**Background**

Car-body suppliers weld small runs of sill assemblies by hand because a full robot line takes too much floor. They need a compact robotic spot welding cell with two six-axis arms and a two-station turntable. An operator loads one station while the arms weld at the other. We expect to build 25 cells a year. This is mid-priced capital equipment: cost matters, but uptime matters more.

**Goals**

- Each arm carries 100 kg at full reach and reaches the middle of either station.
- The guns squeeze with 3.2 kN and open at least 180 mm.
- Stations change in 5 s or less, about once a minute over two shifts. Welding should be able to continue meanwhile.
- Each station turns its work to any angle about its long axis. It carries 5,000 N beyond its own fixture.
- Spots land within 1 mm of their taught place.
- Electrode caps are dressed inside the cell.

**Constraints**

- Work: a pressed sill rail 1.1 m long and a cross member 0.9 m long, in 1.9 mm sheet. They overlap end to end, with their floors 223 mm apart in height. Each has a 12 mm locating hole and a slot. The welded part must lift straight out.
- Parts rest 0.85 to 1.45 m above the floor for loading.
- Sparks are screened from the operator between 0.9 and 1.8 m above the floor, across the work's width.
- Everything but the controller and weld cabinet stays within a 6.5 m circle about the table's axis, with the arms drawn in. The cell weighs at most 7.5 t.
- Tool flange to ISO 9409-1-125-6-M10; 16 mm male caps to ISO 5830.
- Controller and weld cabinet stand outside. They supply 400 V three-phase, and 500 V at 1 kHz with 180 A for each gun at half duty. Air comes at 6 bar, cooling water at 4 bar.
- Work stays clamped if air fails. The table must be caught safely if its drive runs past a station.

# The design

## What the brief loads

| Case | Demand |
|---|---|
| Shoulder, arm straight out | 981 N × 2.12 m = 2,080 Nm, plus about 2,800 Nm of the arm's own weight (estimate) |
| Trunnion, cradle on its side | about 2,000 Nm for cradle and fixture, plus 5,000 N × 0.322 m = 1,610 Nm |
| Table | about 14,000 kg m² (estimate); the extra loads add 1,020 kg × 1.62² = 2,700 |
| Gun | 3.2 kN at the tips |

## Where the arms stand, and other forks in the road

| Choice | Taken | Rejected, and why |
|---|---|---|
| Arms | On the table, between the stations | On the floor: a tipped cradle sweeps a 2.85 m radius. A 0.48 m foot outside it needs a 6.7 m circle, and welding stops at each change |
| Table services | Half a turn and back, lines through the bore | Endless turning: two weld supplies and four water lines would need rotary joints |
| Weld transformer | On each gun | In the cabinet: 90 kVA at 11 V is 8.2 kA, to be led through every joint |
| Gun | Scissor | Straight stroke: a 221 mm opening needs 221 mm of travel, against 96 mm here |
| Fixture plate | Aluminium | Steel: about 285 kg more, 0.334 m off the axis, adds 930 Nm and overloads the trunnion |

The frame is an H. Two long beams carry the arms on cross tubes, and an outrigger at each end carries the trunnions, 3,240 mm apart. Beams and outriggers are 125 × 300 × 8 tube. Half a loaded cradle, about 6.6 kN, hangs 1,055 mm beyond the beam's centre line: 7.0 kNm on 488 cm³ is 14 N/mm². The section is there for stiffness.

## Turning six tonnes and catching them

A 4.4 kW motor drives through a 1:1 bevel gearbox, a 32/88 gear pair and a 91:1 cycloidal reducer, 250:1 in all. That gives 28.4 × 250 × 0.85 = 6,000 Nm rated and 15,000 peak. With both stations loaded, the table reaches 52°/s in 1.0 s and changes stations in 4.5 s. At one change a minute the mean load is 15,000 × √(2.0/60) = 2,700 Nm. The reducer's bearings take 88 kN of thrust against 66. The tilting moment, 5,000 N × 1.62 m = 8.1 kNm from one loaded station plus the arms' lean, is still to be checked. The motor lies outside the pedestal, so it can be changed without touching the services.

Two hydraulic buffers touch 2° past the stations. A safety-rated limit in the controller holds the table to 52°/s at any load. With 5,000 N more on both stations it then holds ½ × 16,700 × 0.91² = 6.9 kJ, and a drive still pushing adds 3.3; each buffer takes 12. At 60°/s the sum would be 12.4. Its 140 kN acts 124 mm above the foot of the 110 × 76 post: 160 N/mm². The 51 mm dog sees 220. The same 140 kN pushes the table sideways on its reducer's bearings; these and the welds of post and dog are still to be worked out.

## Torque, joint by joint

| Axis | Needed | Rated |
|---|---|---|
| Trunnion | 3,610 Nm | 3,850 |
| S, swivel | no gravity load; 4,900 peak accelerates it | 1,960 |
| L, shoulder | 4,900 | 5,200 |
| U, elbow | about 2,000 with the 80 kg gun, forearm level | 2,300 |
| R and B | an 80 kg gun would have to centre 0.92 m from the bend axis to use it up; the transformer and the actuator's body lie within 0.7 m | 721 |
| T | the same gun would have to centre 0.37 m off the axis | 294 |

Every joint has a servo motor with a brake and a cycloidal reducer with its own main bearings. The S, U and T motors could give about 3,000, 3,250 and 720 Nm. The 368, 260 and 160 mm reducers bear less, so the amplifiers limit all three.

The three wrist motors sit behind the elbow, away from the gun. A 25 mm tube and a 12 mm shaft run concentrically through the forearm to mitre gears. At T's peak the shaft carries 735/(51 × 0.85) = 17 Nm, about 100 N/mm² on the 9.5 mm core under its keyseat.

## A gun that fits the payload

The actuator pushes 8 kN on a 208 mm lever, and the tips lie at 507 mm: 3.28 kN. The fixed electrode is a 28/10 mm tube, loaded 116 mm beyond its clamp: 382 Nm on 2,120 mm³ is 180 N/mm², against a yield of 380. A bush, a washer and a spacer at the pivot, and bushes in the rod eye, insulate the moving arm. A laminate plate and sleeves insulate the whole gun from the wrist.

## Holding two parts that become one

Ten toggle clamps press over rests; three more rests have no clamp. Shim packs set rests and pads to the real pressings. Welding joins the parts, and shrinkage could then bind both on their round-hole pins. So those two pins withdraw, one on a 60 mm slide and one on a 25 mm cylinder; only the slot pins stay. The clamps lock past centre.

## Sparks

A wall stands on each long beam, with a box between the arms. A curved shield turns with each arm, and rubber wipers that rub on it close the gap to the box. The shield limits L to −55° backward.

## Materials and processes at 25 cells a year

| Pieces | Material | Process and what it asks |
|---|---|---|
| Beams, outriggers | S355 tube | Sawn, welded |
| Hub plate, arm pads | S235 plate | Flame- or plasma-cut; 2 mm left for facing after welding |
| Headstock and tailstock plates | S355 plate | Plasma-cut; seats machined after welding |
| Arm housings, 50 of each a year | Ductile iron | Sand-cast: closed hollow shapes without metal dies; 1.5° draft, 3 mm stock, openings for the cores |
| Wrist spur gears; shafts | 16MnCr5; 42CrMo4 | Gears hobbed and case-hardened; shaft seats ground |
| Fixture plates | Aluminium 6061 | Plasma-cut, ground both sides to 25 mm |
| Blades; rest blocks | S355; 42CrMo4 | Laser-cut; rest faces hardened and ground |
| Gun arms; cheeks | Aluminium 7075; 6061 | Milled from solid; laser-cut |
| Holders; electrodes | Copper alloy CuCrZr | Milled; bent from thick tube |
| Screens | S235 sheet | Slit or laser-cut; folded or rolled where shaped |
| Tailstock hoods | ABS | Vacuum-formed, routed |

Motors, reducers, bearings, clamps, transformers, actuators and tip dressers are bought. One dresser stands at each end of the table, beside its arm.

## Lines through the joints

Twelve cables and hoses rise through the table's 103 mm tube and fill 43% of it. Each arm's lines pass through its hollow S reducer, then outside the lower arm in two wrapped bundles. A sprung hose leads on to the gun. Air and signals reach each cradle through a rotary joint in the tailstock. A brush on the faceplate earths the cradle past its bearings.

## Building and servicing it

1. Weld pedestal and frame, relieve their stress, then face and bore the seats.
2. Fit the table reducer, lower the frame and feed the services through.
3. Fit the dressers. Screw down each arm base while its screws lie open, then build the arm upward, with the wrist as one unit.
4. Fit shields, set the wipers to rub on them, and fit walls, then headstocks and tailstocks. The tail spindle floats 3 mm each way to absorb welded lengths.
5. Build fixtures on the bench, hang the cradles on their ledges and fit the guns.

In service, an arm unplugs at its connector box and lifts off whole by an eye bolt.

## Verdict against the brief

| Target | Verdict |
|---|---|
| 100 kg at full reach | To be tested with the load's centre at the flange, missed with it 0.3 m beyond: on estimated masses, L has 6% spare in the first case and none in the second, where U too needs about 2,300 Nm, all it has; the hoses and cables on the arm come off that. U needs a larger reducer, as its present one sets the limit. L needs a stronger motor, at most 24 mm longer, as the shield's edge lies behind it; whether its reducer bears the torque has to be worked out |
| Reach to mid-station | Met: 1.80 m from the shoulder axis, 1.92 available |
| 3.2 kN; 180 mm opening | Opening met: 221 mm. Force is 3.28 kN before friction in the bushes: to be tested |
| Change in 5 s | Met by calculation: 4.5 s at 52°/s |
| Welding during the change | Layout allows it; to be tested |
| Any angle; 5,000 N extra | Angle met: ±180°. The 5,000 N are to be tested: on estimated masses, torque has 6% spare with the load's centre at the plate's face |
| Spots within 1 mm | To be tested |
| Caps dressed in the cell | Provided; to be tested |
| Work located; lifts straight out | 11.94 mm pins in 12 mm holes; release after welding to be tested |
| Loading height | Met: rests from 0.96 to 1.31 m |
| Spark screen | Met while the arms point within the angles below. The wipers and their holders reach 20 mm below the wall's top; ending 20 mm above it, they would leave a slot about 135 mm wide beside each arm. The wipers rub on the shield, and wide holes let them be set to it |
| 6.5 m circle | Met: 5.7 m with a cradle tipped |
| 7.5 t | Planned at 6.0 t; the parts add up to nearer 6.6. To be weighed |
| Flange, caps, supplies | Flange and caps met as drawn: six M10 on 125 mm, 16 mm caps on a 1:10 taper. The weld sockets bear 150 A, against 180 × √0.5 = 127 A. Whether 4 bar drives 6 l/min of water through each gun and its hoses has to be worked out |
| Clamped without air | Clamps lock past centre; to be tested |
| Table caught past a station | Energy met by calculation, on the estimated inertia: 6.9 kJ and the drive's 3.3 make 10.2 against the buffer's 12, with 5,000 N more on both stations. It hangs on the limit of 52°/s. Not shown for the reducer's bearings under the buffer's side push, nor for the stops' welds |
| Mid-range cost | Not costed |
| Uptime over two shifts | Not shown: the lives of reducers, hoses and wipers have to be worked out |

Other trade-offs: the shield covers its full width of the screen only while its arm points within about 41° of square to the wall, or 51° toward the box, where the wiper on the loading side lies 86 mm, or 10°, further round. Beyond that the controller blocks weld current; the left arm's spot on the lap, at 42° toward the box, stays screened. The wipers rub on the shield and the shoulder motor brushes them aside, so they will wear. Safety-rated soft limits in the controller keep the arms inside the circle and off the station being loaded.

## Open points

- Release waits for a trial of the table's speed limit, the arms' limits and the weld-current block, which protect people, and for the checks of the table's tilting moment, of its bearings under a buffer's push and of the stops' welds.
- The shoulder motor and the elbow's reducer hold up only the 100 kg rating. The model that follows doesn't have the stronger ones yet.

design.py (build123d, millimetres) builds the pieces and their assembly, and ends with product, the parts list, where each made piece names the folder of its shop programs. Part 1 of 7:

FILE: design.py
"""Two-arm spot welding cell: two six-axis arms with servo pinch guns ride on a two-station H-frame turntable."""
import math
from bisect import bisect
from collections import defaultdict, namedtuple
from contextlib import contextmanager
from functools import cache, wraps
from itertools import accumulate

from build123d import *


# ---------------------------------------------------------------- features
# Sketches square to an axis use the other two axes in alphabetical order: X (y, z), Y (x, z), Z (x, y).
CUT = Mode.SUBTRACT
PITCH = {3: 0.5, 4: 0.7, 5: 0.8, 6: 1, 8: 1.25, 10: 1.5, 12: 1.75, 16: 2, 20: 2.5, 24: 3, 27: 2, 40: 1.5}
CLEARANCE = {3: 3.4, 4: 4.5, 5: 5.5, 6: 6.6, 8: 9, 10: 11, 12: 13.5, 16: 17.5, 20: 22}
HEAD = {3: 5.5, 4: 7, 5: 8.5, 6: 10, 8: 13, 10: 16, 12: 18, 16: 24, 20: 30}
KEYS = {12: (4, 4, 2.5), 19: (6, 6, 3.5), 25: (8, 5, 3), 35: (10, 8, 5), 45: (14, 6, 4)}  # DIN 6885 by shaft: width, height, depth in the shaft
CIRCLIPS = {12: (11.5, 1, 1.1)}  # DIN 471 by shaft: groove diameter, thickness, groove width
BORE_CLIP = (42, 44.5, 1.75, 1.85)  # DIN 472: bore, groove diameter, thickness, groove width
LEAD_IN = 0.8  # chamfer on spigots and shaft ends; the mouths of milled bores are broken 0.4
PILOT_PLAY = 0.06  # comes off the spigot
PRESS_FIT, TIGHT_FIT = 0.03, 0.09  # between ground or fine-bored faces; a turned pin in a reamed hole
SLIDE_FIT = 0.02  # comes off a ground shaft
BEARING_FIT = 0.02  # the most that a housing bore lies under its outer ring
SEAT_FIT = 0.012  # a ground m5 seat lies so much over its inner ring
DRAFT = 1.5  # degrees, on sand castings
STOCK = 3  # machining stock on sand castings
FACING = 2  # comes off a seat after welding
GRINDING = 0.2  # left on a face that is ground after hardening
GREASE_THREAD, GREASE_PITCH = 10, 1  # nipples to DIN 71412, plugs to DIN 906
FITTING_THREAD, FITTING_PITCH = 12, 1  # air and signal fittings
HOLDING_HOLE, HOLDING_SINK = 8, 14
FEATURES = [[]]  # the feature list of the piece that is being built; the programs are written from it

Screws = namedtuple("Screws", "name d length grip seats")
Dowels = namedtuple("Dowels", "name d length sunk seats")
Section = namedtuple("Section", "w h wall")


def piece(make):
    """Builds a piece once, and keeps its feature list with it."""
    @cache
    @wraps(make)
    def built(*sizes):
        FEATURES.append([])
        part = Part(make(*sizes).solids())
        part.features = FEATURES.pop()
        return part
    return built


def note(kind, **sizes):
    FEATURES[-1].append(dict(kind=kind, **sizes))


def spot(axis, level, u=0, v=0):
    return Vector({"X": (level, u, v), "Y": (u, level, v), "Z": (u, v, level)}[axis[-1]])


def unit(way):
    return spot(way, -1 if way[0] == "-" else 1) if isinstance(way, str) else Vector(way).normalized()


def facing(way, level=0, u=0, v=0):
    """A place whose z points that way."""
    return Plane(spot(way, level, u, v), x_dir=unit("Y" if way[-1] == "X" else "X"), z_dir=unit(way)).location


def laid_on(sketch, axis, level):
    return Pos(spot(axis, level)) * ({"X": Plane.YZ, "Y": Plane.XZ, "Z": Plane.XY}[axis[-1]] * sketch)


def polar(radius, angle):
    return radius * math.cos(math.radians(angle)), radius * math.sin(math.radians(angle))


def circle_of(d, angles, centre=(0, 0)):
    """Points on a bolt circle: a count, evenly spaced, or a list of angles."""
    if isinstance(angles, int):
        angles = [(k + 0.5) * 360 / angles for k in range(angles)]
    return [(centre[0] + u, centre[1] + v) for u, v in (polar(d / 2, a) for a in angles)]


def corners_of(u, v, centre=(0, 0)):
    return [(centre[0] + a * u, centre[1] + b * v) for a, b in ((1, 1), (-1, 1), (-1, -1), (1, -1))]


def joined(turns):
    """A face from corners (point,) and arcs (start, middle, end), with straight lines between them."""
    edges = []
    for turn, following in zip(turns, turns[1:] + turns[:1]):
        if len(turn) == 3:
            edges.append(Edge.make_three_point_arc(*turn))
        if (following[0] - turn[-1]).length > 1e-6:
            edges.append(Edge.make_line(turn[-1], following[0]))
    face = Face(Wire(edges))
    return face if face.normal_at().Z > 0 else -face


def outline(*corners):
    """A polygon; a corner (u, v, radius) is rounded."""
    points, turns = [Vector(*c[:2]) for c in corners], []
    for k, (corner, p) in enumerate(zip(corners, points)):
        a, b = (points[k - 1] - p).normalized(), (points[(k + 1) % len(points)] - p).normalized()
        if len(corner) == 2 or not corner[2]:
            turns.append((p,))
            continue
        half, radius = math.acos(a.dot(b)) / 2, corner[2]
        turns.append((p + a * (radius / math.tan(half)), p + (a + b).normalized() * (radius / math.sin(half) - radius), p + b * (radius / math.tan(half))))
    return joined(turns)


def belt(*circles):
    """The outline of a belt laid anticlockwise round circles (u, v, radius); a negative radius is a hollow."""
    normals = [math.degrees(math.atan2(b[1] - a[1], b[0] - a[0]) - math.acos((a[2] - b[2]) / math.dist(a[:2], b[:2]))) for a, b in zip(circles, circles[1:] + circles[:1])]
    turns = []
    for k, (u, v, radius) in enumerate(circles):
        sweep = (normals[k] - normals[k - 1]) % 360 - 360 * (radius < 0)
        turns.append(tuple(Vector(u, v) + Vector(*polar(radius, normals[k - 1] + sweep * f)) for f in (0, 0.5, 1)))
    return joined(turns)


def oblong(u0, u1, v0, v1, radius=0):
    return outline((u0, v0, radius), (u1, v0, radius), (u1, v1, radius), (u0, v1, radius))


def disc(d, u=0, v=0):
    return Pos(u, v) * Face(Wire.make_circle(d / 2))


def prism(sketch, axis, start, end, mode=Mode.ADD):
    """Extrudes a sketch, or a list of them, along an axis."""
    faces = [face for one in (sketch if isinstance(sketch, list) else [sketch]) for face in laid_on(one, axis, start).faces()]
    return extrude(faces, abs(end - start), dir=spot(axis, end - start), mode=mode)


def revolved(profile, axis="Z", at=(0, 0), mode=Mode.ADD):
    """A solid of revolution from corners (radius, level)."""
    return revolve(facing(axis, 0, *at) * (Plane.XZ * outline(*profile)), Axis(spot(axis, 0, *at), unit(axis)), mode=mode)


def turned(*profile, axis="Z"):
    """A lathe piece, from corners (radius, level)."""
    note("turned", axis=axis, profile=profile)
    revolved(profile, axis)


def plate(sketch, axis, start, thickness):
    note("plate", sketch=sketch, axis=axis, start=start, thickness=thickness)
    prism(sketch, axis, start, start + thickness)


def block(sketch, axis, start, end):
    """A profile that is milled from the solid."""
    note("block", sketch=sketch, axis=axis, start=start, end=end)
    prism(sketch, axis, start, end)


def bar(section, axis, start, end, at=(0, 0)):
    """A length of stock: round if the section has no height, solid if it has no wall."""
    def shape(inset):
        u, v = section.w / 2 - inset, section.h / 2 - inset
        return oblong(at[0] - u, at[0] + u, at[1] - v, at[1] + v, 2 * section.wall - inset) if section.h else disc(2 * u, *at)
    sketch = shape(0) - shape(section.wall) if section.wall else shape(0)
    note("bar", section=section, sketch=sketch, axis=axis, start=start, end=end, at=at)
    prism(sketch, axis, start, end)


def folded(path, thickness, axis, start, end):
    """Sheet folded along axis with an inner radius of one thickness; path is its face, with the metal on its left."""
    note("folded", path=path, thickness=thickness, axis=axis, start=start, end=end)
    legs = [(Vector(*b) - Vector(*a)).normalized() for a, b in zip(path, path[1:])]
    near, far = [], []
    for corner, a, b in zip(path, legs[:1] + legs, legs + legs[-1:]):
        turn = a.cross(b).Z
        left = Vector(-a.Y - b.Y, a.X + b.X) * (thickness / (1 + a.dot(b)))
        radii = (0, 0) if abs(turn) < 1e-6 else (2 * thickness, thickness) if turn > 0 else (thickness, 2 * thickness)
        near.append((*corner, radii[0]))
        far.append((corner[0] + left.X, corner[1] + left.Y, radii[1]))
    prism(outline(*near, *far[::-1]), axis, start, end)


def drafted(sketch, axis, start, end, edge=0, draft=DRAFT):
    """A solid for a casting: it narrows from start to end, where its edge is rounded."""
    face = laid_on(sketch, axis, start)
    way = spot(axis, end - start)
    solid = Solid.extrude_taper(face if face.normal_at().dot(way) > 0 else -face, way, draft)
    far = max(solid.faces(), key=lambda f: f.center().dot(way))
    return solid.fillet(edge, far.edges()) if edge else solid


def machined(sketch, way, level, height, through=False):
    """Mills away all that stands inside the sketch from level up that way."""
    note("milled", sketch=sketch, way=way, level=level, height=height, through=through)
    prism(sketch, way, level, level + (-height if way[0] == "-" else height), CUT)


def screws(size, grip, way, level, points, kind="Screw"):
    """A set of screws: their heads bear at level and face that way; the thread begins grip below."""
    d, length = map(int, size[1:].split("x"))
    return Screws(f"{kind} {size}", d, length, grip, tuple(facing(way, level, *p) for p in points))


def dowels(size, sunk, way, level, points):
    """A set of dowels: each is pressed so deep into the face at level, and stands out that way."""
    d, length = map(int, size.split("x"))
    return Dowels(f"Dowel {size}", d, length, sunk, tuple(facing(way, level, *p) for p in points))


def moved(group, *places):
    return group._replace(seats=tuple(place * seat for place in places for seat in group.seats))


def holes(mouths, d, depth, through=True, tap=0, ream=False, fine=0):
    """Holes that go down from each mouth; a blind one ends in the drill's point. fine: a thread's pitch, if it is not the usual one."""
    pitch = fine or PITCH.get(tap, 0)
    core = d - pitch
    wall = [(d / 2, 0), (d / 2, -depth)]
    if not through:
        drilled = depth + 2 * pitch
        wall += [(core / 2, -depth), (core / 2, -drilled)] * bool(tap) + [(0, -drilled - 0.3 * core)]
    tool = Solid.revolve(Plane.XZ * outline((0, 0), *wall, *[(0, -depth)] * through), 360, Axis.Z)
    for mouth in mouths:
        note("hole", at=mouth.position, along=-Plane(mouth).z_dir, d=d, depth=depth, through=through, tap=tap, pitch=pitch, ream=ream)
    add([mouth * tool for mouth in mouths], mode=CUT)


def holding_holes(way, level, points, depth):
    """Drilled first: a large piece is screwed to the machine's table through them."""
    holes([facing(way, level, *p) for p in points], HOLDING_HOLE, depth)


def clear(group, start=0, depth=None):
    """Clearance holes for a set of screws, in the piece that begins start below their heads."""
    holes([seat * Pos(0, 0, -start) for seat in group.seats], CLEARANCE[group.d], depth or group.grip - start)


def clear_from_behind(group):
    """Clearance holes that are drilled from the joint's face."""
    holes([seat * Pos(0, 0, -group.grip) * FLIP for seat in group.seats], CLEARANCE[group.d], group.grip)


def tap(group, through=0):
    """Tapped holes for a set of screws: blind, or through a wall of that thickness."""
    depth = through or group.length - group.grip + 2 * PITCH[group.d]
    holes([seat * Pos(0, 0, -group.grip) for seat in group.seats], group.d, depth, bool(through), tap=group.d)


def spotface(group, height, room=2):
    """A flat seat or counterbore for each head of a set of screws."""
    d = HEAD[group.d] + room
    for seat in group.seats:
        note("seat", at=seat.position, along=-Plane(seat).z_dir, d=d, height=height)
    add([seat * Solid.make_cylinder(d / 2, height) for seat in group.seats], mode=CUT)


def dowel_seats(group, through=0):
    """Reamed holes that a set of dowels is pressed into: blind, or through a wall of that thickness."""
    holes(group.seats, group.d, through or group.sunk + 2, bool(through), ream=True)


def dowel_holes(group, through=0):
    """Reamed holes in the piece that a set of dowels locates, from the joint's face."""
    holes([seat * FLIP for seat in group.seats], group.d, through or group.length - group.sunk + 2, bool(through), ream=True)


def grease_ports(ports, wall):
    """Tapped mouths for a nipple or a plug, and the drillings that lead on through the wall."""
    thin = wall <= 15
    holes(ports, GREASE_THREAD, wall if thin else 10, thin, tap=GREASE_THREAD, fine=GREASE_PITCH)
    if not thin:
        holes(ports, 6, wall)


def ground_face(way, level, reach=100):
    """Grinds the piece down to that level."""
    note("ground face", way=way, level=level)
    prism(oblong(-reach, reach, -reach, reach), way, level, level + (-1 if way[0] == "-" else 1), CUT)


def ground_round(d, start, end, inside=False):
    """Grinds a journal or a bore on Z to size."""
    note("ground round", d=d, start=start, end=end, inside=inside)
    prism(disc(d) if inside else disc(d + 4 * GRINDING) - disc(d), "Z", start, end, CUT)


def circlip_grooves(shaft, faces):
    """Grooves round a shaft on Z; each face is (level, side): the level of what the circlip holds, and the side that it lies on."""
    d, _, width = CIRCLIPS[shaft]
    for level, side in faces:
        low = min(level, level + side * width)
        note("groove", d=d, outside=shaft, start=low, end=low + width)
        prism(disc(shaft + 1) - disc(d), "Z", low, low + width, CUT)


def bore_groove(way, level):
    """A circlip's groove in a bore on that axis, from level toward its mouth."""
    bore, d, _, width = BORE_CLIP
    note("recess", way=way, level=level, bore=bore, d=d, width=width)
    prism(disc(d), way, level, level + width, CUT)


def lead_ins(d, start, end, size=0.4):
    """Chamfers both ends of a ground shaft on Z."""
    for level, side in ((start, 1), (end, -1)):
        note("chamfer", level=level, d=d, size=size)
        revolved([(d / 2 - size, level), (d / 2 + 1, level), (d / 2 + 1, level + side * (size + 1))], mode=CUT)


def keyway(shaft, start, end):
    """A hub's keyway, on +X of a piece whose axis is Z."""
    width, height, depth = KEYS[shaft]
    top = shaft / 2 + height - depth + 0.2
    note("keyway", width=width, top=top, start=start, end=end)
    prism(oblong(0, top, -width / 2, width / 2), "Z", start, end, CUT)


def key_shape(shaft, length, middle):
    width = KEYS[shaft][0]
    return belt((0, middle - (length - width) / 2, width / 2), (0, middle + (length - width) / 2, width / 2))


def keyseat(shaft, length, middle):
    machined(key_shape(shaft, length, middle), "+X", shaft / 2 - KEYS[shaft][2], KEYS[shaft][2] + 1)


def fitted_key(shaft, start, end):
    """The key that a bought shaft comes with."""
    width, height, depth = KEYS[shaft]
    prism(oblong(0, shaft / 2 + height - depth, -width / 2, width / 2), "Z", start, end)


def half_tooth(module, teeth, radius, backlash):
    """Half the angle, in degrees, that a 20 degree involute tooth covers at a radius."""
    pitch, pressure = module * teeth / 2, math.radians(20)
    roll = math.acos(min(pitch * math.cos(pressure) / radius, 1))
    return math.degrees((math.pi * module / 2 - backlash) / (2 * pitch) + math.tan(pressure) - pressure - math.tan(roll) + roll)


def spur_teeth(module, teeth, start, end):
    """Cuts the gaps of a spur gear on Z; a tooth points along +X."""
    backlash, pitch = 0.05 * module, module * teeth / 2
    note("teeth", module=module, teeth=teeth, start=start, end=end, backlash=backlash)
    root, tip = pitch - 1.25 * module, pitch + 1.1 * module
    foot = max(root, pitch * math.cos(math.radians(20)))
    flank, turns = (foot, (foot + tip) / 2 - 0.15 * module, tip), []
    for k in range(teeth):
        at = lambda radius, side: Vector(*polar(radius, k * 360 / teeth + side * half_tooth(module, teeth, radius, backlash)))
        turns += [(at(root, -1),), tuple(at(r, -1) for r in flank), tuple(at(r, 1) for r in flank[::-1]), (at(root, 1),)]
    prism(Face(Wire.make_circle(tip + 1), [joined(turns).outer_wire()]), "Z", start, end, CUT)


def sculpted_section(x, y0, y1, z0, z1, n, mid):
    """An outline across X, widest at mid and leaning in from there for draft; n: 2 an ellipse, 6 nearly square."""
    y, half, edges = (y0 + y1) / 2, (y1 - y0) / 2, []
    for high in (z1 - mid, z0 - mid):
        lean = math.tan(math.radians(2 * DRAFT)) * abs(high)
        turns = [k * math.pi / 400 for k in range(401)]
        rise = [abs(math.sin(t)) ** (2 / n) if 0 < k < 400 else 0 for k, t in enumerate(turns)]
        fine = [Vector(x, y + (half - lean * r) * math.copysign(abs(math.cos(t)) ** (2 / n), math.cos(t)), mid + high * r) for t, r in zip(turns, rise)]
        run = [0, *accumulate((b - a).length for a, b in zip(fine, fine[1:]))]
        spots = [(bisect(run, s := run[-1] * k / 12) - 1, s) for k in range(1, 12)]
        points = [fine[0], *(fine[i] + (fine[i + 1] - fine[i]) * ((s - run[i]) / (run[i + 1] - run[i])) for i, s in spots), fine[-1]]
        ways = [Vector(0, -lean, way * high).normalized() * (run[-1] / 12) for way in (1, -1)]
        edges.append(Edge.make_spline(points, ways, parameters=list(range(13)), scale=False))
    return Wire(edges)


def sculpted(rows, mid, at=Plane.XY, count=20):
    """A smooth solid along X through rows (x, y0, y1, z0, z1, n), on curves that never overshoot them."""
    steps = [b[0] - a[0] for a, b in zip(rows, rows[1:])]
    rates = [[(v - u) / h for u, v in zip(a, b)] for a, b, h in zip(rows, rows[1:], steps)]
    slopes = [rates[0], *([2 * p * q / (p + q) if p * q > 0 else 0 for p, q in zip(a, b)] for a, b in zip(rates, rates[1:])), rates[-1]]
    sections = []
    for i in range(count):
        x = rows[0][0] + i * sum(steps) / (count - 1)
        k = min(bisect([r[0] for r in rows], x), len(steps)) - 1
        t, h = (x - rows[k][0]) / steps[k], steps[k]
        row = [(1 + 2 * t) * (1 - t) ** 2 * a + t * (1 - t) ** 2 * h * p + t * t * (3 - 2 * t) * b + t * t * (t - 1) * h * q for a, b, p, q in zip(rows[k], rows[k + 1], slopes[k], slopes[k + 1])]
        sections.append(at * sculpted_section(*row, mid))
    return Solid.make_loft(sections)


# ---------------------------------------------------------------- sizes
# Sheet and plate are the shop's inch gauges.
T3, T3H, T5, T6, T10, T13, T16, T19, T25, T32, T38, T51, T76 = 2.66, 3.42, 4.76, 6.35, 9.53, 12.7, 15.88, 19.05, 25.4, 31.75, 38.1, 50.8, 76.2

# Servo motors: z = 0 is the flange, the shaft points along +z.
Motor = namedtuple("Motor", "frame length flange pilot shaft stub bolt_circle screw")
MAIN_MOTOR = Motor(180, 250, 18, 114.3, 35, 50, 200, "M12x35")
TRUNNION_MOTOR = MAIN_MOTOR._replace(length=225)
WRIST_MOTOR = Motor(110, 205, 12, 95, 19, 35, 130, "M8x25")

# Cycloidal reducers: z = 0 is the case's mounting face, the output faces +z at "high". Insides
Reducer = namedtuple("Reducer", "d flange pilot back high out bore")
TABLE_REDUCER = Reducer(630, 40, 540, 30, 115, 450, 135)  # its bearings take 88 kN of thrust; the loaded table weighs 66
S_REDUCER = Reducer(368, 25, 310, 35, 62, 270, 105)
L_REDUCER = Reducer(325, 28, 270, 45, 80, 230, 54)  # the headstocks take the same size
U_REDUCER = Reducer(260, 22, 216, 33, 50, 180, 54)
R_REDUCER = Reducer(250, 20, 200, 22, 55, 176, 47)
B_REDUCER = Reducer(184, 36, 136, 14, 40, 112, 46)
T_REDUCER = Reducer(160, 24, 122, 18, 28, 110, 24)
MOTOR_BACK, U_MOTOR_BACK = 70, 60  # from a reducer's mounting face to its motor's flange
CENTRE_GEAR_RISE = 70  # from a hollow reducer's output face to its motor's flange
CABLE_TUBES = {TABLE_REDUCER: 56, S_REDUCER: 43}  # how far a hollow reducer's fixed cable tube stands out of the output face
RECESS = 3  # depth of the pilot that takes an output
SEALS = {"Table tube": (115, 140, 12), "S tube": (85, 100, 9), "S case": (S_REDUCER.pilot, 350, 18)}  # DIN 3760: shaft, bore, width
PINION_MODULE, PINION_TEETH, S_GEAR_TEETH, TABLE_GEAR_TEETH, GEAR_FACE = 2.5, 32, 76, 88, 24
S_MOTOR_X = -PINION_MODULE * (PINION_TEETH + S_GEAR_TEETH) / 2
TABLE_MOTOR_X = PINION_MODULE * (PINION_TEETH + TABLE_GEAR_TEETH) / 2

# H-frame
AXIS_Z, STATION_Y, FACE_X = 950, 1620, 1600
BEAM, CROSS_TUBE = Section(125, 300, 8), Section(100, 200, 6)
BEAM_BOTTOM, BEAM_TOP, BEAM_Y = 790, 1090, 565
BEARING_PLATE_X = FACE_X + T25 + L_REDUCER.high
PLATE_FRONT, PLATE_BACK, ADAPTER_SEAT = FACING, FACING - T32, 2 * FACING - T32  # of a bearing plate, from its faced seat
BEAM_END = BEARING_PLATE_X - PLATE_FRONT - BEAM.wall
OUTRIGGER_X, OUTRIGGER_END = BEAM_END + BEAM.w / 2, 1350
CENTRE_TUBE_X, ARM_X, ARM_TUBE_OFFSET = 460, 1130, 190
FOOT_Z = BEAM_TOP + T38 - FACING
HUB_Z = BEAM_BOTTOM - T25 - T51
HUB_SEAT, HUB_D = HUB_Z + FACING, 760
TABLE_OUTPUT = HUB_SEAT - TABLE_REDUCER.high
GEAR_CASE_TOP, GEAR_CASE_D = TABLE_OUTPUT + RECESS, 520
GEAR_CASE_BOTTOM = GEAR_CASE_TOP - T38
COLUMN_TOP, COLUMN_HALF = GEAR_CASE_BOTTOM - T38, 320
HATCH_Z, HATCH_HALF, MOTOR_LEADS_Z = 335, (130, 145), 220
SIDE_DRIVE_DROP, SIDE_DRIVE_REACH = 146, 360  # from the pinion's flange down to the motor's axis, and out to its flange
# With both rated loads the table has 16700 kg m2: 6.9 kJ at the controller's limit of 52 degrees a second, and 3.3 more if the drive pushes on. A buffer takes 12 with 140 kN, which puts 220 N/mm2 in its dog and 160 in the post
STOP_RADIUS, STOP_ANGLE, STOP_Z, TABLE_RANGE = 460, 45, 690, (-2, 182)  # the buffers touch just past the two stations
STOP_HALF, BUFFER_D, BUFFER_REACH, BUFFER_BALL, BUFFER_LEAN = 55, 64, 135, 25, 6  # the lean is half of what the table turns in a buffer's stroke
BUFFER_PLUNGER = 45  # of the side-load adapter, which keeps the lean's force off the piston rod
FLOOR_EARTH, PAD_EARTH = Pos(250, 250, T38) * Rot(0, 0, -90), Pos(-300, 150, 0) * Rot(0, 0, 180)
POST_WINDOW, TRAY_WINDOW = (-75, 75, 1115, 1275, 25), (-54, 40, 15, 112, 18)  # cable ways
WALL_HALF, WALL_Y, WALL_SHEET, WALL_TOP = 1790, 622, 3, 1450
SILL, WALL_TUBE = Section(50, 100, 5), Section(50, 50, 5)
WALL_POSTS = (-1765, -900, 0, 900, 1765)
BOX_X, BOX_Y, BOX_TOP = 522, 177, 2062
STRIP_Y, STRIP_BOTTOM, STRIP_RUBBER = 85, WALL_TOP - 20, 3
DRESSER_BEAM, DRESSER_Z, DRESSER_END = Section(80, 80, 4), 1190, 2060
BIN_FLOOR, SERVICE_X = 1020, -1940
DRESSER_FOOT, DRESSER_AXIS, DRESSER_CUTTER, DRESSER_GUIDES = DRESSER_Z + DRESSER_BEAM.h / 2 + T13, 1365, (-95, 1465), [(2112, 108), (2112, 150)]

# Cradle and fixture, about the trunnion axis
RAIL, CORNER_POST = Section(80, 180, 5), Section(120, 120, 6)
RAIL_Y, RAIL_Z, RAIL_END, END_RAIL_X, CROSS_RAIL_X = 520, -462, 1410, 1460, 985
RAIL_TOP = RAIL_Z + RAIL.h / 2
CORNER_X, CORNER_Y, CORNER_TOP = RAIL_END + CORNER_POST.w / 2, RAIL_Y + (RAIL.w - CORNER_POST.w) / 2, -358
UPRIGHT_X, UPRIGHT_HALF, LEDGE_TOP, GUSSET_Y = END_RAIL_X + RAIL.w / 2, 230, 20, 205
GROUND_PLATE = T25 - 2 * GRINDING  # the fixture plate is ground on both sides, its pads on top after welding
PLATE_X, PLATE_Y, PLATE_TOP = CROSS_RAIL_X + RAIL.w / 2, RAIL_Y + RAIL.w / 2, RAIL_TOP + 2 * GROUND_PLATE
COVER_XS = (-1235, -985, -210, 560, 780, 990, 1230)
RAIL_WINDOWS = COVER_XS[:3] + COVER_XS[-2:]  # in the back rail, across from the covers
VALVE_BOX_X, VALVE_BOX_Y, VALVE_BOX_FLOOR, BOX_GLAND = 1232, -232, -500, (112, 115)
LOW_REST, HIGH_REST, PART_Y, PART_SHEET, LAP_X = 12, 235, 38, 1.9, -32  # the two parts lap at LAP_X
CROSS_NEAR, CROSS_BACK, CROSS_HIGH, CROSS_END = -25, 90, 130, 860
RISER, RISER_TOPS = Section(50, 90, 0), {"Low": -98, "Middle": -10, "High": 50, "Tall": 150}
TOGGLE_HALF, TOGGLE_SQUARE, TOGGLE_DOWELS, TOGGLE_PORTS, CLAMP_SWING = 28, 22, [(-22, -78), (22, -128)], (-169, -301), 105
FORK_HALF, FORK_BAR, FORK_REACH, FORK_HOLES, ARM_DEPTH = 40, (15, 45), (56, 76, 102), (66, 90), 25  # a clamp's fork, from its pivot
BLADE_OUT = TOGGLE_HALF + T19
BLOCK_HALF, REST_HIGH, SHIM, ANGLE_LEG, ANGLE_FOOT, PAD_SEATS = 22, 32, T5, 16, -100, {"Long": 95, "Short": 45}
BLOCK_HOLES = [(0, -13), (0, 13)]
PIN_AT, PIN_D, PIN_SHANK, PIN_SLOT, NECK_TOP = (0, -30), 12, 8, 6, -8  # a locating pin stands on a step of its block, beside the rest
PIN_UNIT_AT, PIN_UNIT_HALF, PIN_STROKE = (750, 30), 24, 25
SLIDE_AT, SLIDE_HALF, SLIDE_TOP, YOKE_TOP, SLIDE_STROKE = (-365, -385), (32, 74), -125, -40, 60
TALL_POST, TALL_POST_AT, TALL_POST_TOP = Section(100, 100, 10), (726, 163), 505
GAUGE_POST_AT, GAUGE_POST_TURN, GAUGE_POST_TOP = (135, 425), 22, 286

# Arm, each link in its own frame: x forward, y to the arm's left, z up
SHOULDER_X, SHOULDER_Z, LOWER_ARM, ELBOW_RISE, FOREARM, WRIST = 320, 540, 870, 235, 1020, 200
S_SEAT, BASE_TOP = 195, 222
S_OUTPUT = S_SEAT + S_REDUCER.high
SWIVEL_PAD = S_OUTPUT + CENTRE_GEAR_RISE
S_SEAL_Z, GEAR_ROOM_TOP = S_OUTPUT - 5 - SEALS["S case"][2], S_OUTPUT + 32
EAR_RADIUS, EAR_WIDTH, EAR_CIRCLE, LUG_TOP = 190, 82, 348, 743
ARM_PARTING, LOWER_FACE, UPPER_FACE, ARM_WEB = -135, -170, -175, 25
U_SEAT = -28
U_OUTPUT = U_SEAT - U_REDUCER.high
CLAMP_ZS, CLAMP_PAD = (250, 660), -222
MOTOR_PLATE_X, GEARBOX_X, R_SEAT, ELBOW_PAD = 78, 100, 235, 372
FOREARM_ROOT, FOREARM_END, FOREARM_PILOT = R_SEAT + R_REDUCER.high, FOREARM - 178, 70
WRIST_MODULE, WRIST_PINION, WRIST_WHEEL, SIDE_TEETH = 2, 24, 48, 46
WRIST_CENTRES = WRIST_MODULE * (WRIST_PINION + WRIST_WHEEL) / 2
WRIST_TRAINS = {"R": (161, 218), "B": (132.5, 322), "T": (104, 90)}  # where the gears begin, and the motor's angle about the forearm
WRIST_FACE, SIDE_FACE = 22, 18
CARRIED_PINIONS, PINION_BEARINGS, BULKHEAD = "RB", (85, 195), (187, 203)  # the two long pinions run in a 6007 in the motor plate and a 6001 in the elbow's bulkhead
B_SEAT, CHEEK_Y, CHEEK_FOOT, SIDE_CASE_Y, SIDE_COVER_Y, T_SEAT = -62, -99, -76, 72, 112, 158
SIDE_CENTRES, SIDE_SEAM_Y, SIDE_EDGE, SIDE_LEDGE = WRIST_MODULE * SIDE_TEETH, 97, 12, 7
INNER_BEARING_Y, OUTER_BEARING_Y, SIDE_GEAR_Y, TUBE_BEARING_X = 32, 66, 90, -122
SIDE_PLAY = 0.5  # beside the side gears
SIDE_GEAR_END, CROSS_SHAFT_SPAN = SIDE_GEAR_Y + SIDE_FACE, (13.5, SIDE_COVER_Y - SIDE_PLAY)
Bevel = namedtuple("Bevel", "module teeth face bore hub end screw screw_length")
B_BEVEL, T_BEVEL = Bevel(2.5, 22, 9, 25, 42, 56, 6, 8), Bevel(2, 18, 7, 12, 22, INNER_BEARING_Y, 4, 5)
TUBE_SPAN, SHAFT_SPAN = (WRIST_TRAINS["T"][0] + WRIST_FACE + 3, FOREARM - 34), (GEARBOX_X - 8, FOREARM - CROSS_SHAFT_SPAN[0])
BUSH_FLANGE = 1.9  # the twist shaft runs in two flanged bushes, which take its thrust
BEARINGS = {"6001": (12, 28, 8), "6004": (20, 42, 12), "6005": (25, 47, 12), "6007": (35, 62, 14), "6305": (25, 62, 17), "6811": (55, 72, 9)}
BORE_CLIP_Y, BOSS_END = OUTER_BEARING_Y + BEARINGS["6004"][2], 84  # a circlip in the wrist base's boss takes the cross shaft's thrust
SHIELD_RADIUS, SHIELD_GAP, SHIELD_BOTTOM, SHIELD_TOP, SHIELD_RING_Z = 470, 49, 292, 942, 876
SHIELD_CORNER, SEAM_GAP = 50, 0.1
BRACE_FOOT, BRACE_HEAD = (-190, 385), (-445, 12)
DRESS_TOP, DRESS_POST_YS, DRESS_X = 462, (-75, 35), 180
HOSE_Y, HOSE_Z, HOSE_CLAMP_AT = -25, 530, (40, 218)
BUNDLE_D, HOSE_D, BUNDLE_OFFSETS = 48, 58, (33, 84)

# Gun, from the tool flange: x toward the tips, y toward the actuator
FLANGE_D, FLANGE_PILOT, FLANGE_PCD = 160, 80, 125  # ISO 9409-1-125-6-M10
INSULATOR, GUN_INNER = 8, 60
GUN_MIDDLE = GUN_INNER + T16
GUN_OUTER = GUN_MIDDLE + T16
GUN_HUB, GUN_PIVOT, TRUNNION, TIE_TOP = (325, 0), (524, 0), (262, 188), (110, -116)
JAW, JAW_OPEN = 44, 20  # thickness of the arms; degrees open as drawn
ROD_EYE, TIE_EYE, TIP = (80, 215), (17, -147), (507, -53)  # about the pivot, gun shut
GUN_THRUST, TIP_FORCE = 8000, 3280  # N: the rod pushes on a lever of 208, the tips lie at 507
OVERSTROKE = 8  # of the rod, past where new caps meet: 19 at the tips, for spring in the arms and worn caps
PIVOT_D, EYE_D, EYE_BUSH, TIE_PIN_D, TRUNNION_D, TRUNNION_BUSH = 30, 16, 18, 25, 25, 28
SPACER_PLAY = 0.03  # beside each arm: the pivot's spacers are faced to suit the cheeks as rolled
CAP_LENGTH, CAP_SHANK, CAP_TAPER, CAP_GAP, CAP_SOCKET = 20, 12, 0.1, 2, 13  # ISO 5830 male cap 16: a 1:10 taper, with a gap for the cap puller
ADAPTER_LENGTH, ADAPTER_THREAD, ADAPTER_STUD, ADAPTER_RING = 45, 27, 20, 2  # the tip force's 530 Nm asks 62 kN of preload: 160 N/mm2 in the stud
LUG_LENGTH, LUG_THICK, LUG_ALONG, TRANSFORMER_PADS = 60, 14, (86, 74), (405, (-125, -25))  # a shunt's lug, and how far along the fixed and the moving arm's back it lies
ELECTRODE_D, ELECTRODE_BORE, ELECTRODE_BEND = 28, 10, 45  # 180 N/mm2 at the tip force
Grip = namedtuple("Grip", "end y side")  # a gun arm's end face, the axis of its bore, and the side that is slit
FIXED_GRIP, MOVING_GRIP = Grip(273, -126, -1), Grip(319, 103, 1)
SHANK_D, SHANK_HELD, SHANK_FREE, SLIT, SLIT_SAW = 36, 65, 8, 3, 100
SHANK_ROOT = 8  # the radius with which a shank runs into its holder
WATER_IN, WATER_OUT, DIP_TUBE_D = 49, 31, 6  # the ports lie that far behind a socket's face
ELBOW_OUTLET, FIXED_TUBE_AT, MOVING_TUBE_AT = (20, 10), (235, -118), (290, 154)
FIXED_SOCKET, MOVING_SOCKET = ((346, -152), 8), ((484, 112), -75)  # where each electrode leaves its holder, and its heading

# Poses: S, L, U, R, B, T
LEFT_POSE, RIGHT_POSE = (104, -17, 30, 14, 47, 126), (-94, -14, 19, -16, 59, 71)


def cable_tube(size):
    """A hollow reducer's cable tube: its diameter and its end."""
    return size.bore - 20, size.high + CABLE_TUBES[size]


def flat_face(size):
    return size.high - 4


def motor_screws(motor):
    return screws(motor.screw, motor.flange, "-Z", -motor.flange, circle_of(motor.bolt_circle, 4))


def beside_motor(radius):
    """A grease inlet and an outlet in the face that a motor's flange lies on."""
    return [facing("-Z", 0, x) for x in (radius, -radius)]


# Cap screws are of class 12.9. All screws go in with thread locker, which also seals those that reach a grease room.
# The flat joints round the grease rooms are laid with liquid gasket
# Screws of the reducers, in each reducer's frame
TABLE_CASE_SCREWS = screws("M16x80", T51 - FACING, "-Z", FACING - T51, circle_of(590, 12))
TABLE_OUTPUT_SCREWS = screws("M20x110", TABLE_OUTPUT - COLUMN_TOP, "+Z", HUB_SEAT - COLUMN_TOP, circle_of(390, [s * a for a in (50, 85, 120, 160) for s in (1, -1)]))
S_CASE_SCREWS = screws("M12x45", S_REDUCER.flange, "+Z", S_REDUCER.flange, circle_of(340, 12))
S_OUTPUT_SCREWS = screws("M16x60", 33, "+Z", S_REDUCER.high + 33, circle_of(236, [-20, -44, *(s * a for a in (68, 84, 100, 116, 131, 146) for s in (1, -1))]))  # all round, but for the ear and the pinion
L_CASE_SCREWS = screws("M12x50", L_REDUCER.flange, "+Z", L_REDUCER.flange, circle_of(298, 12))
L_OUTPUT_SCREWS = screws("M16x50", ARM_WEB, "+Z", L_REDUCER.high + ARM_WEB, circle_of(170, 12))
FACEPLATE_SCREWS = screws("M16x50", T25, "+Z", L_REDUCER.high + T25, circle_of(170, 8))
U_CASE_SCREWS = screws("M10x40", U_REDUCER.flange, "+Z", U_REDUCER.flange, circle_of(236, 12))
U_OUTPUT_SCREWS = screws("M16x50", ARM_WEB, "+Z", U_REDUCER.high + ARM_WEB, circle_of(118, 10))
R_CASE_SCREWS = screws("M8x35", R_REDUCER.flange, "+Z", R_REDUCER.flange, circle_of(226, 12))
R_OUTPUT_SCREWS = screws("M10x35", 18, "+Z", R_REDUCER.high + 18, circle_of(150, [a + b for a in (45, 135, 225, 315) for b in (-14, 14)]))
B_CASE_SCREWS = screws("M8x35", 22, "+Z", 22, circle_of(164, 8))
B_OUTPUT_SCREWS = screws("M10x25", 11, "+Z", B_REDUCER.high + 11, circle_of(84, 8))
T_CASE_SCREWS = screws("M6x25", 15, "+Z", 15, circle_of(143, 8))
T_OUTPUT_SCREWS = screws("M6x16", 6, "+Z", T_REDUCER.high + 6, circle_of(96, 10))
T_OUTPUT_DOWEL = dowels("6x24", 11, "+Z", T_REDUCER.high, [(48, 0)])

# Where reducers and motors sit, each in the frame of its joint or of the link that carries its case
TABLE_DRIVE, TABLE_MOTOR = facing("-Z", HUB_SEAT), facing("+Z", TABLE_OUTPUT - CENTRE_GEAR_RISE, TABLE_MOTOR_X)
SIDE_MOTOR = facing("-X", SIDE_DRIVE_REACH, 0, -SIDE_DRIVE_DROP) * Rot(0, 0, 180)  # on the bevel gearbox, whose flange lies at TABLE_MOTOR
S_DRIVE, S_MOTOR = Pos(0, 0, S_SEAT), facing("-Z", SWIVEL_PAD, S_MOTOR_X)
SHOULDER, ELBOW = Pos(SHOULDER_X, 0, SHOULDER_Z), Pos(0, 0, LOWER_ARM)
L_DRIVE, L_MOTOR = facing("-Y"), facing("-Y", MOTOR_BACK, SHOULDER_X, SHOULDER_Z)
U_DRIVE, U_MOTOR = facing("-Y", U_SEAT), facing("-Y", U_SEAT + U_MOTOR_BACK)
ROLL = Pos(0, 0, ELBOW_RISE)
R_DRIVE, B_DRIVE, T_DRIVE = facing("+X", R_SEAT), facing("-Y", B_SEAT), facing("+X", T_SEAT)
WRIST_MOTORS = {axis: facing("+X", MOTOR_PLATE_X, *polar(WRIST_CENTRES, angle)) * Rot(0, 0, 90 * round(angle / 90) + 90) for axis, (_, angle) in WRIST_TRAINS.items()}

# Each grease room has an inlet with a nipple and an outlet with a plug, in that order
TABLE_PORTS, TABLE_VENT = [facing("+X", GEAR_CASE_D / 2, 0, GEAR_CASE_BOTTOM + 17), facing("-Z", COLUMN_TOP, -95)], facing("-Z", -TABLE_REDUCER.back - 12, 0, 150)
S_PORTS = [facing("-X", -232, 0, 300), facing("+Z", 310, 48, -57)]
L_PORTS, U_PORTS = beside_motor(108), beside_motor(99)
ELBOW_PORTS = [facing("+Y", 120.8, 165), facing("-X", MOTOR_PLATE_X, -75, 45)]
WRIST_BASE_PORTS = [facing("+Y", 53.6, -75), facing("+X", 48)]
WRIST_HOUSING_PORTS = [facing("+Z", 35.3, 95), facing("-Z", -35.3, 95)]
SIDE_PORTS = [facing("+Y", SIDE_COVER_Y + T6, x) for x in (-35, SIDE_CENTRES + 30)]

# Screws of the positioner
BUFFER_SCREWS = screws("M10x35", 16, "+Z", 16, corners_of(35, 35))
HATCH_SCREWS = screws("M6x12", T3, "-Y", -COLUMN_HALF - T3, corners_of(HATCH_HALF[0] + 20, HATCH_HALF[1] + 20, (0, HATCH_Z)), "Button screw")
WALL_SCREWS = screws("M5x10", WALL_SHEET, "-Y", -WALL_Y - WALL_SHEET, [(side * x, z) for x, z in ((300, 1175), (1015, 1175), (1770, 1175), (595, 1126), (1476, 1126)) for side in (1, -1)], "Button screw")
PANEL_SCREWS = screws("M4x10", T3, "-Y", -BOX_Y - T3, corners_of(BOX_X - 22, 260, (0, 1760)), "Button screw")
DECK_SCREWS = screws("M5x10", T3, "+Z", WALL_TOP + T3, [(x, -587) for x in (-450, 450)], "Button screw")
STRIP_SCREWS = screws("M4x10", T3 + STRIP_RUBBER, "-Y", -STRIP_Y - STRIP_RUBBER - T3, [(BOX_X + 43, z) for z in (1460, 1603, 1746, 1889, 2032)], "Button screw")
DRESSER_SCREWS = screws("M8x25", 12, "+Z", DRESSER_Z + DRESSER_BEAM.h / 2 + T13 + 12, corners_of(30, 95, (2015, 0)))
BIN_PLACE, BIN_SCREWS = Pos(DRESSER_END + T6 + 100, 0, BIN_FLOOR), screws("M6x12", 7, "+X", -93, [(-25, 85), (25, 85)], "Button screw")
SERVICE_SCREWS = screws("M6x16", 8, "-Y", -8, [(-60, 1020), (60, 1020)])
DUMP_VALVE_Z = 1095
DUMP_VALVE_SCREWS = screws("M6x16", 8, "-Y", -8, [(-70, DUMP_VALVE_Z + 32), (70, DUMP_VALVE_Z - 32)])
CHAIN_SCREWS = screws("M6x12", 4, "+Z", BEAM_TOP + 4, [(-42, y) for y in (-930, -1150)], "Button screw")
# A station's ends, in the frame of the headstock's reducer: z toward the cradle, y up
ADAPTER_SCREWS = screws("M10x60", MOTOR_BACK + ADAPTER_SEAT, "-Z", -MOTOR_BACK, circle_of(298, range(0, 360, 30)))
RING_SCREWS = screws("M8x25", T13, "+Z", PLATE_FRONT + T13, circle_of(430, 4))
TAIL_BEARING_SCREWS = screws("M16x45", 22, "+Z", 22, circle_of(230, 4))
ROTARY_JOINT_SCREWS = screws("M8x25", 10, "-Z", PLATE_BACK - 10, circle_of(150, 4))
HOOD_WALL = 3.44  # a sheet of 6, drawn thin over the tool
HOOD_SCREWS = screws("M6x12", HOOD_WALL, "-Z", PLATE_BACK - HOOD_WALL, circle_of(482, (-105, -60, -20, 20, 60, 105)), "Button screw")
LEDGE_SCREWS = screws("M12x45", T25, "-Z", L_REDUCER.high, [(x, 0) for x in (-205, -160, 160, 205)])
LEDGE_DOWELS, INDEX_RADIUS = (-90, 90), 258
TAIL_FLOAT, DRIVE_PIN = 3, (27, 0)  # the tail spindle slides so far each way, and takes up the welded lengths of frame and cradle
SWITCH_SCREWS, SWITCH_LEAD = screws("M8x25", 10, "+Z", 10, [(-22, 218), (22, 218)]), (-100, 185)
ON_PLATE = Pos(0, 0, PLATE_FRONT)
SWITCH_PLACES = {"front": ON_PLATE, "rear": ON_PLATE * Rot(0, 0, 180)}  # the rear station's switch hangs under its plate
BRUSH_TRACK, TAIL_EARTH = 230, ON_PLATE * Pos(135, -150) * Rot(0, 0, 50)  # the earth brush runs on the back of the tail's faceplate
BRUSH_SCREWS = screws("M8x25", 10, "+Z", 10, [(222, -38), (222, 38)])
# Cradle
HANGER_X, LEDGE = 1556, Section(70, T38, 0)
HANGER_BOTTOM = LEDGE_TOP - FACING
HANGER_SCREWS = screws("M16x45", 14, "+Z", LEDGE_TOP + 14, [(HANGER_X, -55), (HANGER_X, 55)])
HANGER_DOWELS = (-125, 125)
PLATE_SCREWS = screws("M16x45", GROUND_PLATE, "+Z", PLATE_TOP, [(x, -RAIL_Y + 12) for x in (-890, -297, 297, 890)])
PLATE_DOWEL = dowels("12x40", 20, "+Z", PLATE_TOP - GROUND_PLATE, [(960, -RAIL_Y + 12)])
COVER_SCREWS = screws("M5x10", T3, "-Y", -T3, corners_of(56, 46), "Button screw")
VALVE_BOX_SCREWS = screws("M8x16", T5, "-Z", -T5, [(-110, -130), (110, 130)])
RISER_SCREWS = screws("M10x35", T19, "+Z", T19, corners_of(42, 57))
RISER_DOWELS = dowels("8x30", 12, "+Z", 0, [(-43, 25), (43, -25)])
POST_SCREWS = screws("M12x40", T19, "+Z", T19, circle_of(170, (0, 90, 180, 270)))
POST_DOWELS = dowels("8x30", 12, "+Z", 0, [(60, 88), (-60, -88)])
BLADE_SCREWS = screws("M10x35", T19, "+X", RISER.w / 2 + T19, [(0, -25), (0, -75)])  # from the riser's top
BLADE_DOWELS = dowels("8x30", 12, "+X", RISER.w / 2, [(28, -25), (-28, -75)])
REST_SCREWS = screws("M8x35", ANGLE_LEG + SHIM, "-Z", -REST_HIGH - SHIM - ANGLE_LEG, BLOCK_HOLES)  # from the rest's face
ANGLE_SCREWS = screws("M8x30", ANGLE_LEG, "-X", TOGGLE_HALF - ANGLE_LEG, [(0, -70), (0, -89)])
ANGLE_DOWELS = dowels("6x24", 12, "-X", TOGGLE_HALF, [(-14, -80), (14, -80)])
PAD_SCREWS = screws("M8x45", ARM_DEPTH + SHIM, "+Z", ARM_DEPTH, BLOCK_HOLES)  # from the underside of the arm's tip
PIN_UNIT_SCREWS = screws("M8x120", TALL_POST_AT[1] - TALL_POST.h / 2 - PIN_UNIT_AT[1] + PIN_UNIT_HALF, "-Y", -PIN_UNIT_HALF, [(-15, -32), (-15, -62)])
SLIDE_FOOT_SCREWS = screws("M10x35", T19, "+Z", PLATE_TOP + T19, [(-155, -66), (-155, 5), (-85, 5), (-85, 72)])  # from the slide's axis
SLIDE_FOOT_DOWELS = dowels("8x30", 12, "+Z", PLATE_TOP, [(-110, -68), (-130, 70)])
SLIDE_SCREWS = screws("M10x35", T19, "-X", -SLIDE_HALF[0] - T19, corners_of(20, 45, (0, SLIDE_TOP - 75)))
YOKE_SCREWS = screws("M10x40", T25, "+Z", YOKE_TOP + T25, corners_of(16, 28))
HOLDER_SCREWS = screws("M6x16", 6, "+Z", 6, [(0, -54), (0, 54)])

# Arm
FOOT_SCREWS = screws("M20x60", 30, "+Z", 30, corners_of(210, 118) + corners_of(165, 170))
FOOT_DOWELS, PAD_HOLDS = dowels("16x40", 20, "+Z", 0, [(115, 178), (-115, -178)]), [*corners_of(130, 130), (-430, -70), (-430, 20)]
CARRIER_SCREWS = screws("M10x30", T10, "+Z", SWIVEL_PAD + T10, [(x, y) for x in (-150, -85) for y in (-122, 122)])
LOWER_COVER_SCREWS = screws("M6x20", T13, "-Y", LOWER_FACE - T13, circle_of(258, 4), "Button screw")
UPPER_COVER_SCREWS = screws("M6x20", T6, "-Y", UPPER_FACE - T6, circle_of(174, 4), "Button screw")
SPOOL_AT, SPOOL_LENGTH = (-40, 50), 116
SPOOL_SCREWS = screws("M12x110", SPOOL_LENGTH - 19, "-Y", LOWER_FACE - T13 - SPOOL_LENGTH + 19, [SPOOL_AT])
TWIN_CLAMP_SCREWS = screws("M6x16", 6, "-Y", -6, [(-45, 0), (45, 0)])
MOTOR_PLATE_SCREWS = screws("M8x35", GEARBOX_X - MOTOR_PLATE_X, "-X", MOTOR_PLATE_X, [(s * y, z) for y, z in ((124, -40), (124, 30), (85, 118)) for s in (1, -1)])
MOTOR_PLATE_DOWELS = dowels("8x30", 14, "-X", GEARBOX_X, [(-124, -5), (124, -5)])
DRESS_SCREWS = screws("M8x110", DRESS_TOP + T6 - ELBOW_PAD, "+Z", DRESS_TOP + T6, [(DRESS_X + dx, y + T25 / 2) for dx in (-40, 40) for y in DRESS_POST_YS])
RETRACTOR_SCREWS = screws("M6x16", 8, "+Z", DRESS_TOP + T6 + 8, corners_of(115, 62, (DRESS_X + 30, HOSE_Y)))
HOSE_CLAMP_SCREWS = screws("M6x16", 8, "+Z", 8, [(0, -58), (0, 58)])
OUTRIDER_Y, OUTRIDER_Z, ELBOW_HALF = -205, 240, 136
OUTRIDER_PLACE = Pos(150, OUTRIDER_Y, OUTRIDER_Z)
OUTRIDER_SCREWS = screws("M8x16", T5, "-Y", -ELBOW_HALF - T5, [(GEARBOX_X + 15, OUTRIDER_Z + z) for z in (65, 95)])
WRIST_SCREWS = screws("M12x35", 18, "+X", FOREARM_END - FOREARM + 18, corners_of(18, 51))
WRIST_DOWEL = dowels("6x24", 12, "+X", FOREARM_END - FOREARM, [(52, 0)])
CHEEK_SCREWS = screws("M8x35", 19, "-Y", CHEEK_FOOT - 19, [(124, z) for z in (-18, 0, 18)])
CHEEK_DOWELS = dowels("12x40", 20, "-Y", CHEEK_FOOT, [(124, -35), (124, 35)])  # they carry B's torque: 160 N/mm2 of shear at its peak
SIDE_CASE_SCREWS = screws("M8x45", SIDE_SEAM_Y + SIDE_LEDGE - SIDE_CASE_Y, "+Y", SIDE_SEAM_Y + SIDE_LEDGE, [(140, -44), (140, 44)])
SIDE_COVER_SCREWS = screws("M6x16", SIDE_LEDGE, "+Y", SIDE_SEAM_Y + SIDE_LEDGE, [(SIDE_CENTRES / 2, -42), (SIDE_CENTRES / 2, 42)])
SLEEVE_D, SLEEVE_FLANGE = 13, 2
TOOL_SCREWS = screws("M10x40", INSULATOR + T19 + SLEEVE_FLANGE, "+X", INSULATOR + T19 + SLEEVE_FLANGE, circle_of(FLANGE_PCD, 6))
TOOL_DOWEL = (FLANGE_PCD / 2, 0)
SLEEVE_SEATS = [facing("+X", INSULATOR + T19, *at) for at in (*circle_of(FLANGE_PCD, 6), TOOL_DOWEL)]
JUNCTION_BACK, JUNCTION_FRONT, JUNCTION_HALF, JUNCTION_HIGH, JUNCTION_SHEET = -405, -245, 108, 175, 1.9
JUNCTION_SCREWS = screws("M6x12", JUNCTION_SHEET, "+Z", JUNCTION_SHEET, [(-365, -80), (-268, 20)], "Button screw")
ARM_SOCKETS = [(side * y, z) for y, z in ((31, 100), (78, 140)) for side in (-1, 1)]  # loom, weld cable and two hoses part here; the box is unscrewed and leaves with its arm
ARM_CONNECTORS, PLUG_LENGTH, VALVE_LENGTH = [("Arm socket", "Arm plug")] * 2 + [("Water valve",)] * 2, 125, 100
PILLARS = [(-265, 88), (-275, -80)]
LID_SCREWS = screws("M6x12", JUNCTION_SHEET, "+Z", JUNCTION_HIGH + JUNCTION_SHEET, PILLARS, "Button screw")
BOARD, BOARD_AT, BOARD_HOLES, BOARD_LIFT = (100, 50, 1.6), (-335, 72), corners_of(45, 20), 10
BOARD_PLUG, CELL_HOLDER, CELL_HOLDER_HOLES = (36, 0), (14, -12), [(11.25, -18), (-35.23, -6)]
BOARD_SCREWS = screws("M3x6", BOARD[2], "+Z", BOARD[2], BOARD_HOLES)

# Gun
GUN_PLATE_SCREWS = screws("M8x30", T16, "+Z", GUN_OUTER, [(INSULATOR + T19 / 2, y) for y in (-66, -25, 25, 66)])
GUN_HUB_SCREWS = screws("M6x30", T16, "+Z", GUN_OUTER, circle_of(140, 8, GUN_HUB))
TRANSFORMER_SCREWS = screws("M8x30", T16, "+Z", GUN_MIDDLE, [(170, -98), (300, -98)])
CHEEK_PLUG_SCREWS = screws("M8x12", 0, "+Z", GUN_MIDDLE, corners_of(14, 26, (446, 0)), "Button screw")  # they close the holes for a stroke stop
LUG_SCREWS = screws("M10x30", LUG_THICK, "+Z", LUG_THICK, [(-15, 0), (15, 0)])
TIE_Z, TIE_BALL = 80, 16  # the inner face and the width of a rod end's ball
TIE_TOP_SCREWS = screws("M12x35", TIE_Z + TIE_BALL - GUN_MIDDLE, "+Z", TIE_Z + TIE_BALL, [TIE_TOP])
TIE_END_SCREWS = screws("M12x35", TIE_BALL, "+Z", TIE_Z + TIE_BALL, [(0, 0)])
PIVOT_SCREWS = screws("M12x30", 8, "-Z", -GUN_MIDDLE - 8, [(0, 0)])
HORN_LEDGE = 14
HORN_CLAMP_SCREWS = HOSE_CLAMP_SCREWS._replace(name="Screw M6x30", length=30, grip=8 + HORN_LEDGE)
HORN_SCREWS = screws("M6x16", 5, "-Z", -GUN_OUTER - 5, [(70, -58), (70, 58), (190, -58), (190, 58)])
FLIP = Rot(180, 0, 0)


def grip_screws(grip):
    """They draw the slit in a gun arm shut."""
    return screws("M10x40", (JAW + SLIT) / 2, "+Z", JAW / 2, [(grip.end - back, grip.y + 28 * grip.side) for back in (15, 45)])


def toggle_screws(hand):
    """They hold a clamp on the blade at that side of it; from the clamp's pivot."""
    return screws("M8x35", T19, "+X" if hand > 0 else "-X", hand * BLADE_OUT, [(-5, -65), (45, -120)])


def fork_screws(side):
    """They hold an arm on the outer face of a fork's bar; from the clamp's pivot."""
    return screws("M8x45", ARM_DEPTH, "+Z" if side > 0 else "-Z", side * (FORK_BAR[1] + ARM_DEPTH), [(0, -y) for y in FORK_HOLES])


def both_sides(group):
    """A set of screws on the gun's +Z side, with its mirror image."""
    return group._replace(seats=group.seats + tuple(facing("-Z", -s.position.Z, s.position.X, s.position.Y) for s in group.seats))


def mirrored(group, axis):
    """A set of screws mirrored across X or Y; the screws lie square to that axis."""
    return group._replace(seats=tuple(Pos(spot(axis, -2 * s.position.dot(unit(axis)))) * s for s in group.seats))


# ---------------------------------------------------------------- bought parts
@piece
def make_screw(name):
    """ISO 4762 cap screw or ISO 7380 button screw."""
    d, length = map(int, name.split(" M")[1].split("x"))
    head = {"Screw": [(HEAD[d] / 2, 0), (HEAD[d] / 2, 0.9 * d), (HEAD[d] / 2 - 0.1 * d, d), (0, d)],
            "Button": [(0.875 * d, 0), (0.875 * d, 0.1 * d), (0.7 * d, 0.38 * d), (0.4 * d, 0.55 * d), (0, 0.55 * d)]}[name.split()[0]]
    top = head[-1][1]
    with BuildPart() as screw:
        revolved([(0, -length), (d / 2 - 0.6, -length), (d / 2, 0.6 - length), (d / 2, 0), *head])
        prism(outline(*circle_of(0.85 * d if top == d else 0.7 * d, 6)), "Z", 0.4 * top, top, CUT)
    return screw.part


@piece
def make_set_screw(d, length):
    with BuildPart() as screw:
        revolved([(0, -length), (0.4 * d, -length), (d / 2, 0.1 * d - length), (d / 2, 0), (0, 0)])
        prism(outline(*circle_of(0.58 * d, 6)), "Z", -0.4 * length, 0, CUT)
    return screw.part


@piece
def make_nut(d, across_flats, height):
    with BuildPart() as nut:
        prism(outline(*circle_of(across_flats / math.cos(math.pi / 6), range(0, 360, 60))) - disc(d), "Z", 0, height)
    return nut.part


@piece
def make_dowel(d, length):
    with BuildPart() as dowel:
        revolved([(0, 0), (0.4 * d, 0), (d / 2, 0.1 * d), (d / 2, length - 0.1 * d), (0.4 * d, length), (0, length)])
    return dowel.part


@piece
def make_circlip(shaft):
    groove, thickness, _ = CIRCLIPS[shaft]
    eye = 0.06 * shaft + 1
    with BuildPart() as clip:
        prism([disc(groove + 0.16 * shaft + 1.6), *(disc(2 * eye, groove / 2 + eye, s * (eye + 0.6)) for s in (1, -1))], "Z", 0, thickness)
        prism(disc(groove), "Z", 0, thickness, CUT)
        prism([oblong(0, shaft, -0.7, 0.7), *(disc(eye, groove / 2 + eye, s * (eye + 0.6)) for s in (1, -1))], "Z", 0, thickness, CUT)
    return clip.part


@piece
def make_bore_circlip():
    bore, groove, thickness, _ = BORE_CLIP
    eyes = circle_of(bore - 4, (-22, 22))
    with BuildPart() as clip:
        prism([disc(groove) - disc(groove - 8.2), *(disc(6, *at) for at in eyes)], "Z", 0, thickness)
        prism([oblong(0, groove, -5, 5), *(disc(2.5, *at) for at in eyes)], "Z", 0, thickness, CUT)
    return clip.part


COLLAR_SLIT = 1.6
COLLAR_SCREW = screws("M6x16", 6 + COLLAR_SLIT / 2, "+Y", 6, [(17.5, -8.5)])


@piece
def make_shaft_collar():
    """Its raised face lies on z = 0, against a bearing's inner ring."""
    with BuildPart() as collar:
        revolved([(12.5, -16), (22, -16), (22.5, -15.5), (22.5, -1), (16, -1), (16, 0), (12.5, 0)])
        prism(oblong(0, 23, -COLLAR_SLIT / 2, COLLAR_SLIT / 2), "Z", -16, 0, CUT)
        spotface(COLLAR_SCREW, 15, 0.4)
        clear(COLLAR_SCREW)
        tap(COLLAR_SCREW, 18)
    return collar.part


@piece
def make_shaft_seal(shaft, bore, width):
    """Its lip faces +Z, and is drawn 0.2 into the shaft."""
    lip, rim = shaft / 2, bore / 2
    with BuildPart() as seal:
        revolved([(lip + 1, 0), (rim, 0), (rim, width), (rim - 2, width), (rim - 2, 2.5), (lip + 3, 2.5), (lip + 3, width - 2), (lip + 1, width - 2), (lip - 0.2, width - 4), (lip + 1, 2.5)])
    return seal.part


@piece
def make_grease_nipple():
    with BuildPart() as nipple:
        revolved([(0, -5.5), (5, -5.5), (5, 1), (2.4, 1), (2.4, 7.5), (3.25, 8.5), (3.25, 10), (2, 12), (0, 12)])
        prism(outline(*circle_of(11 / math.cos(math.pi / 6), 6)), "Z", 1, 5)
    note("stud", d=GREASE_THREAD, length=5.5, pitch=GREASE_PITCH)
    return nipple.part


@piece
def make_grease_plug():
    with BuildPart() as plug:
        prism(disc(GREASE_THREAD), "Z", -8, 0)
        prism(outline(*circle_of(5.8, 6)), "Z", -4, 0, CUT)
    note("stud", d=GREASE_THREAD, length=8, pitch=GREASE_PITCH)
    return plug.part


@piece
def make_locating_pin():
    """Its collar stands on its block's step; the work lies on z = 0."""
    pin = (PIN_D - PILOT_PLAY) / 2
    with BuildPart() as locator:
        revolved([(0, NECK_TOP - 14), (PIN_SHANK / 2 - LEAD_IN, NECK_TOP - 14), (PIN_SHANK / 2, NECK_TOP - 14 + LEAD_IN), (PIN_SHANK / 2, NECK_TOP), (8, NECK_TOP), (8, -1), (pin, -1), (pin, 6, 8), (2, 13), (0, 13)])
    return locator.part


@piece
def make_key(shaft, length):
    with BuildPart() as key:
        prism(key_shape(shaft, length, 0), "X", shaft / 2 - KEYS[shaft][2], shaft / 2 - KEYS[shaft][2] + KEYS[shaft][1])
    return key.part


@piece
def make_ring(inner, outer, width):
    with BuildPart() as ring:
        prism(disc(outer) - disc(inner), "Z", 0, width)
    return ring.part
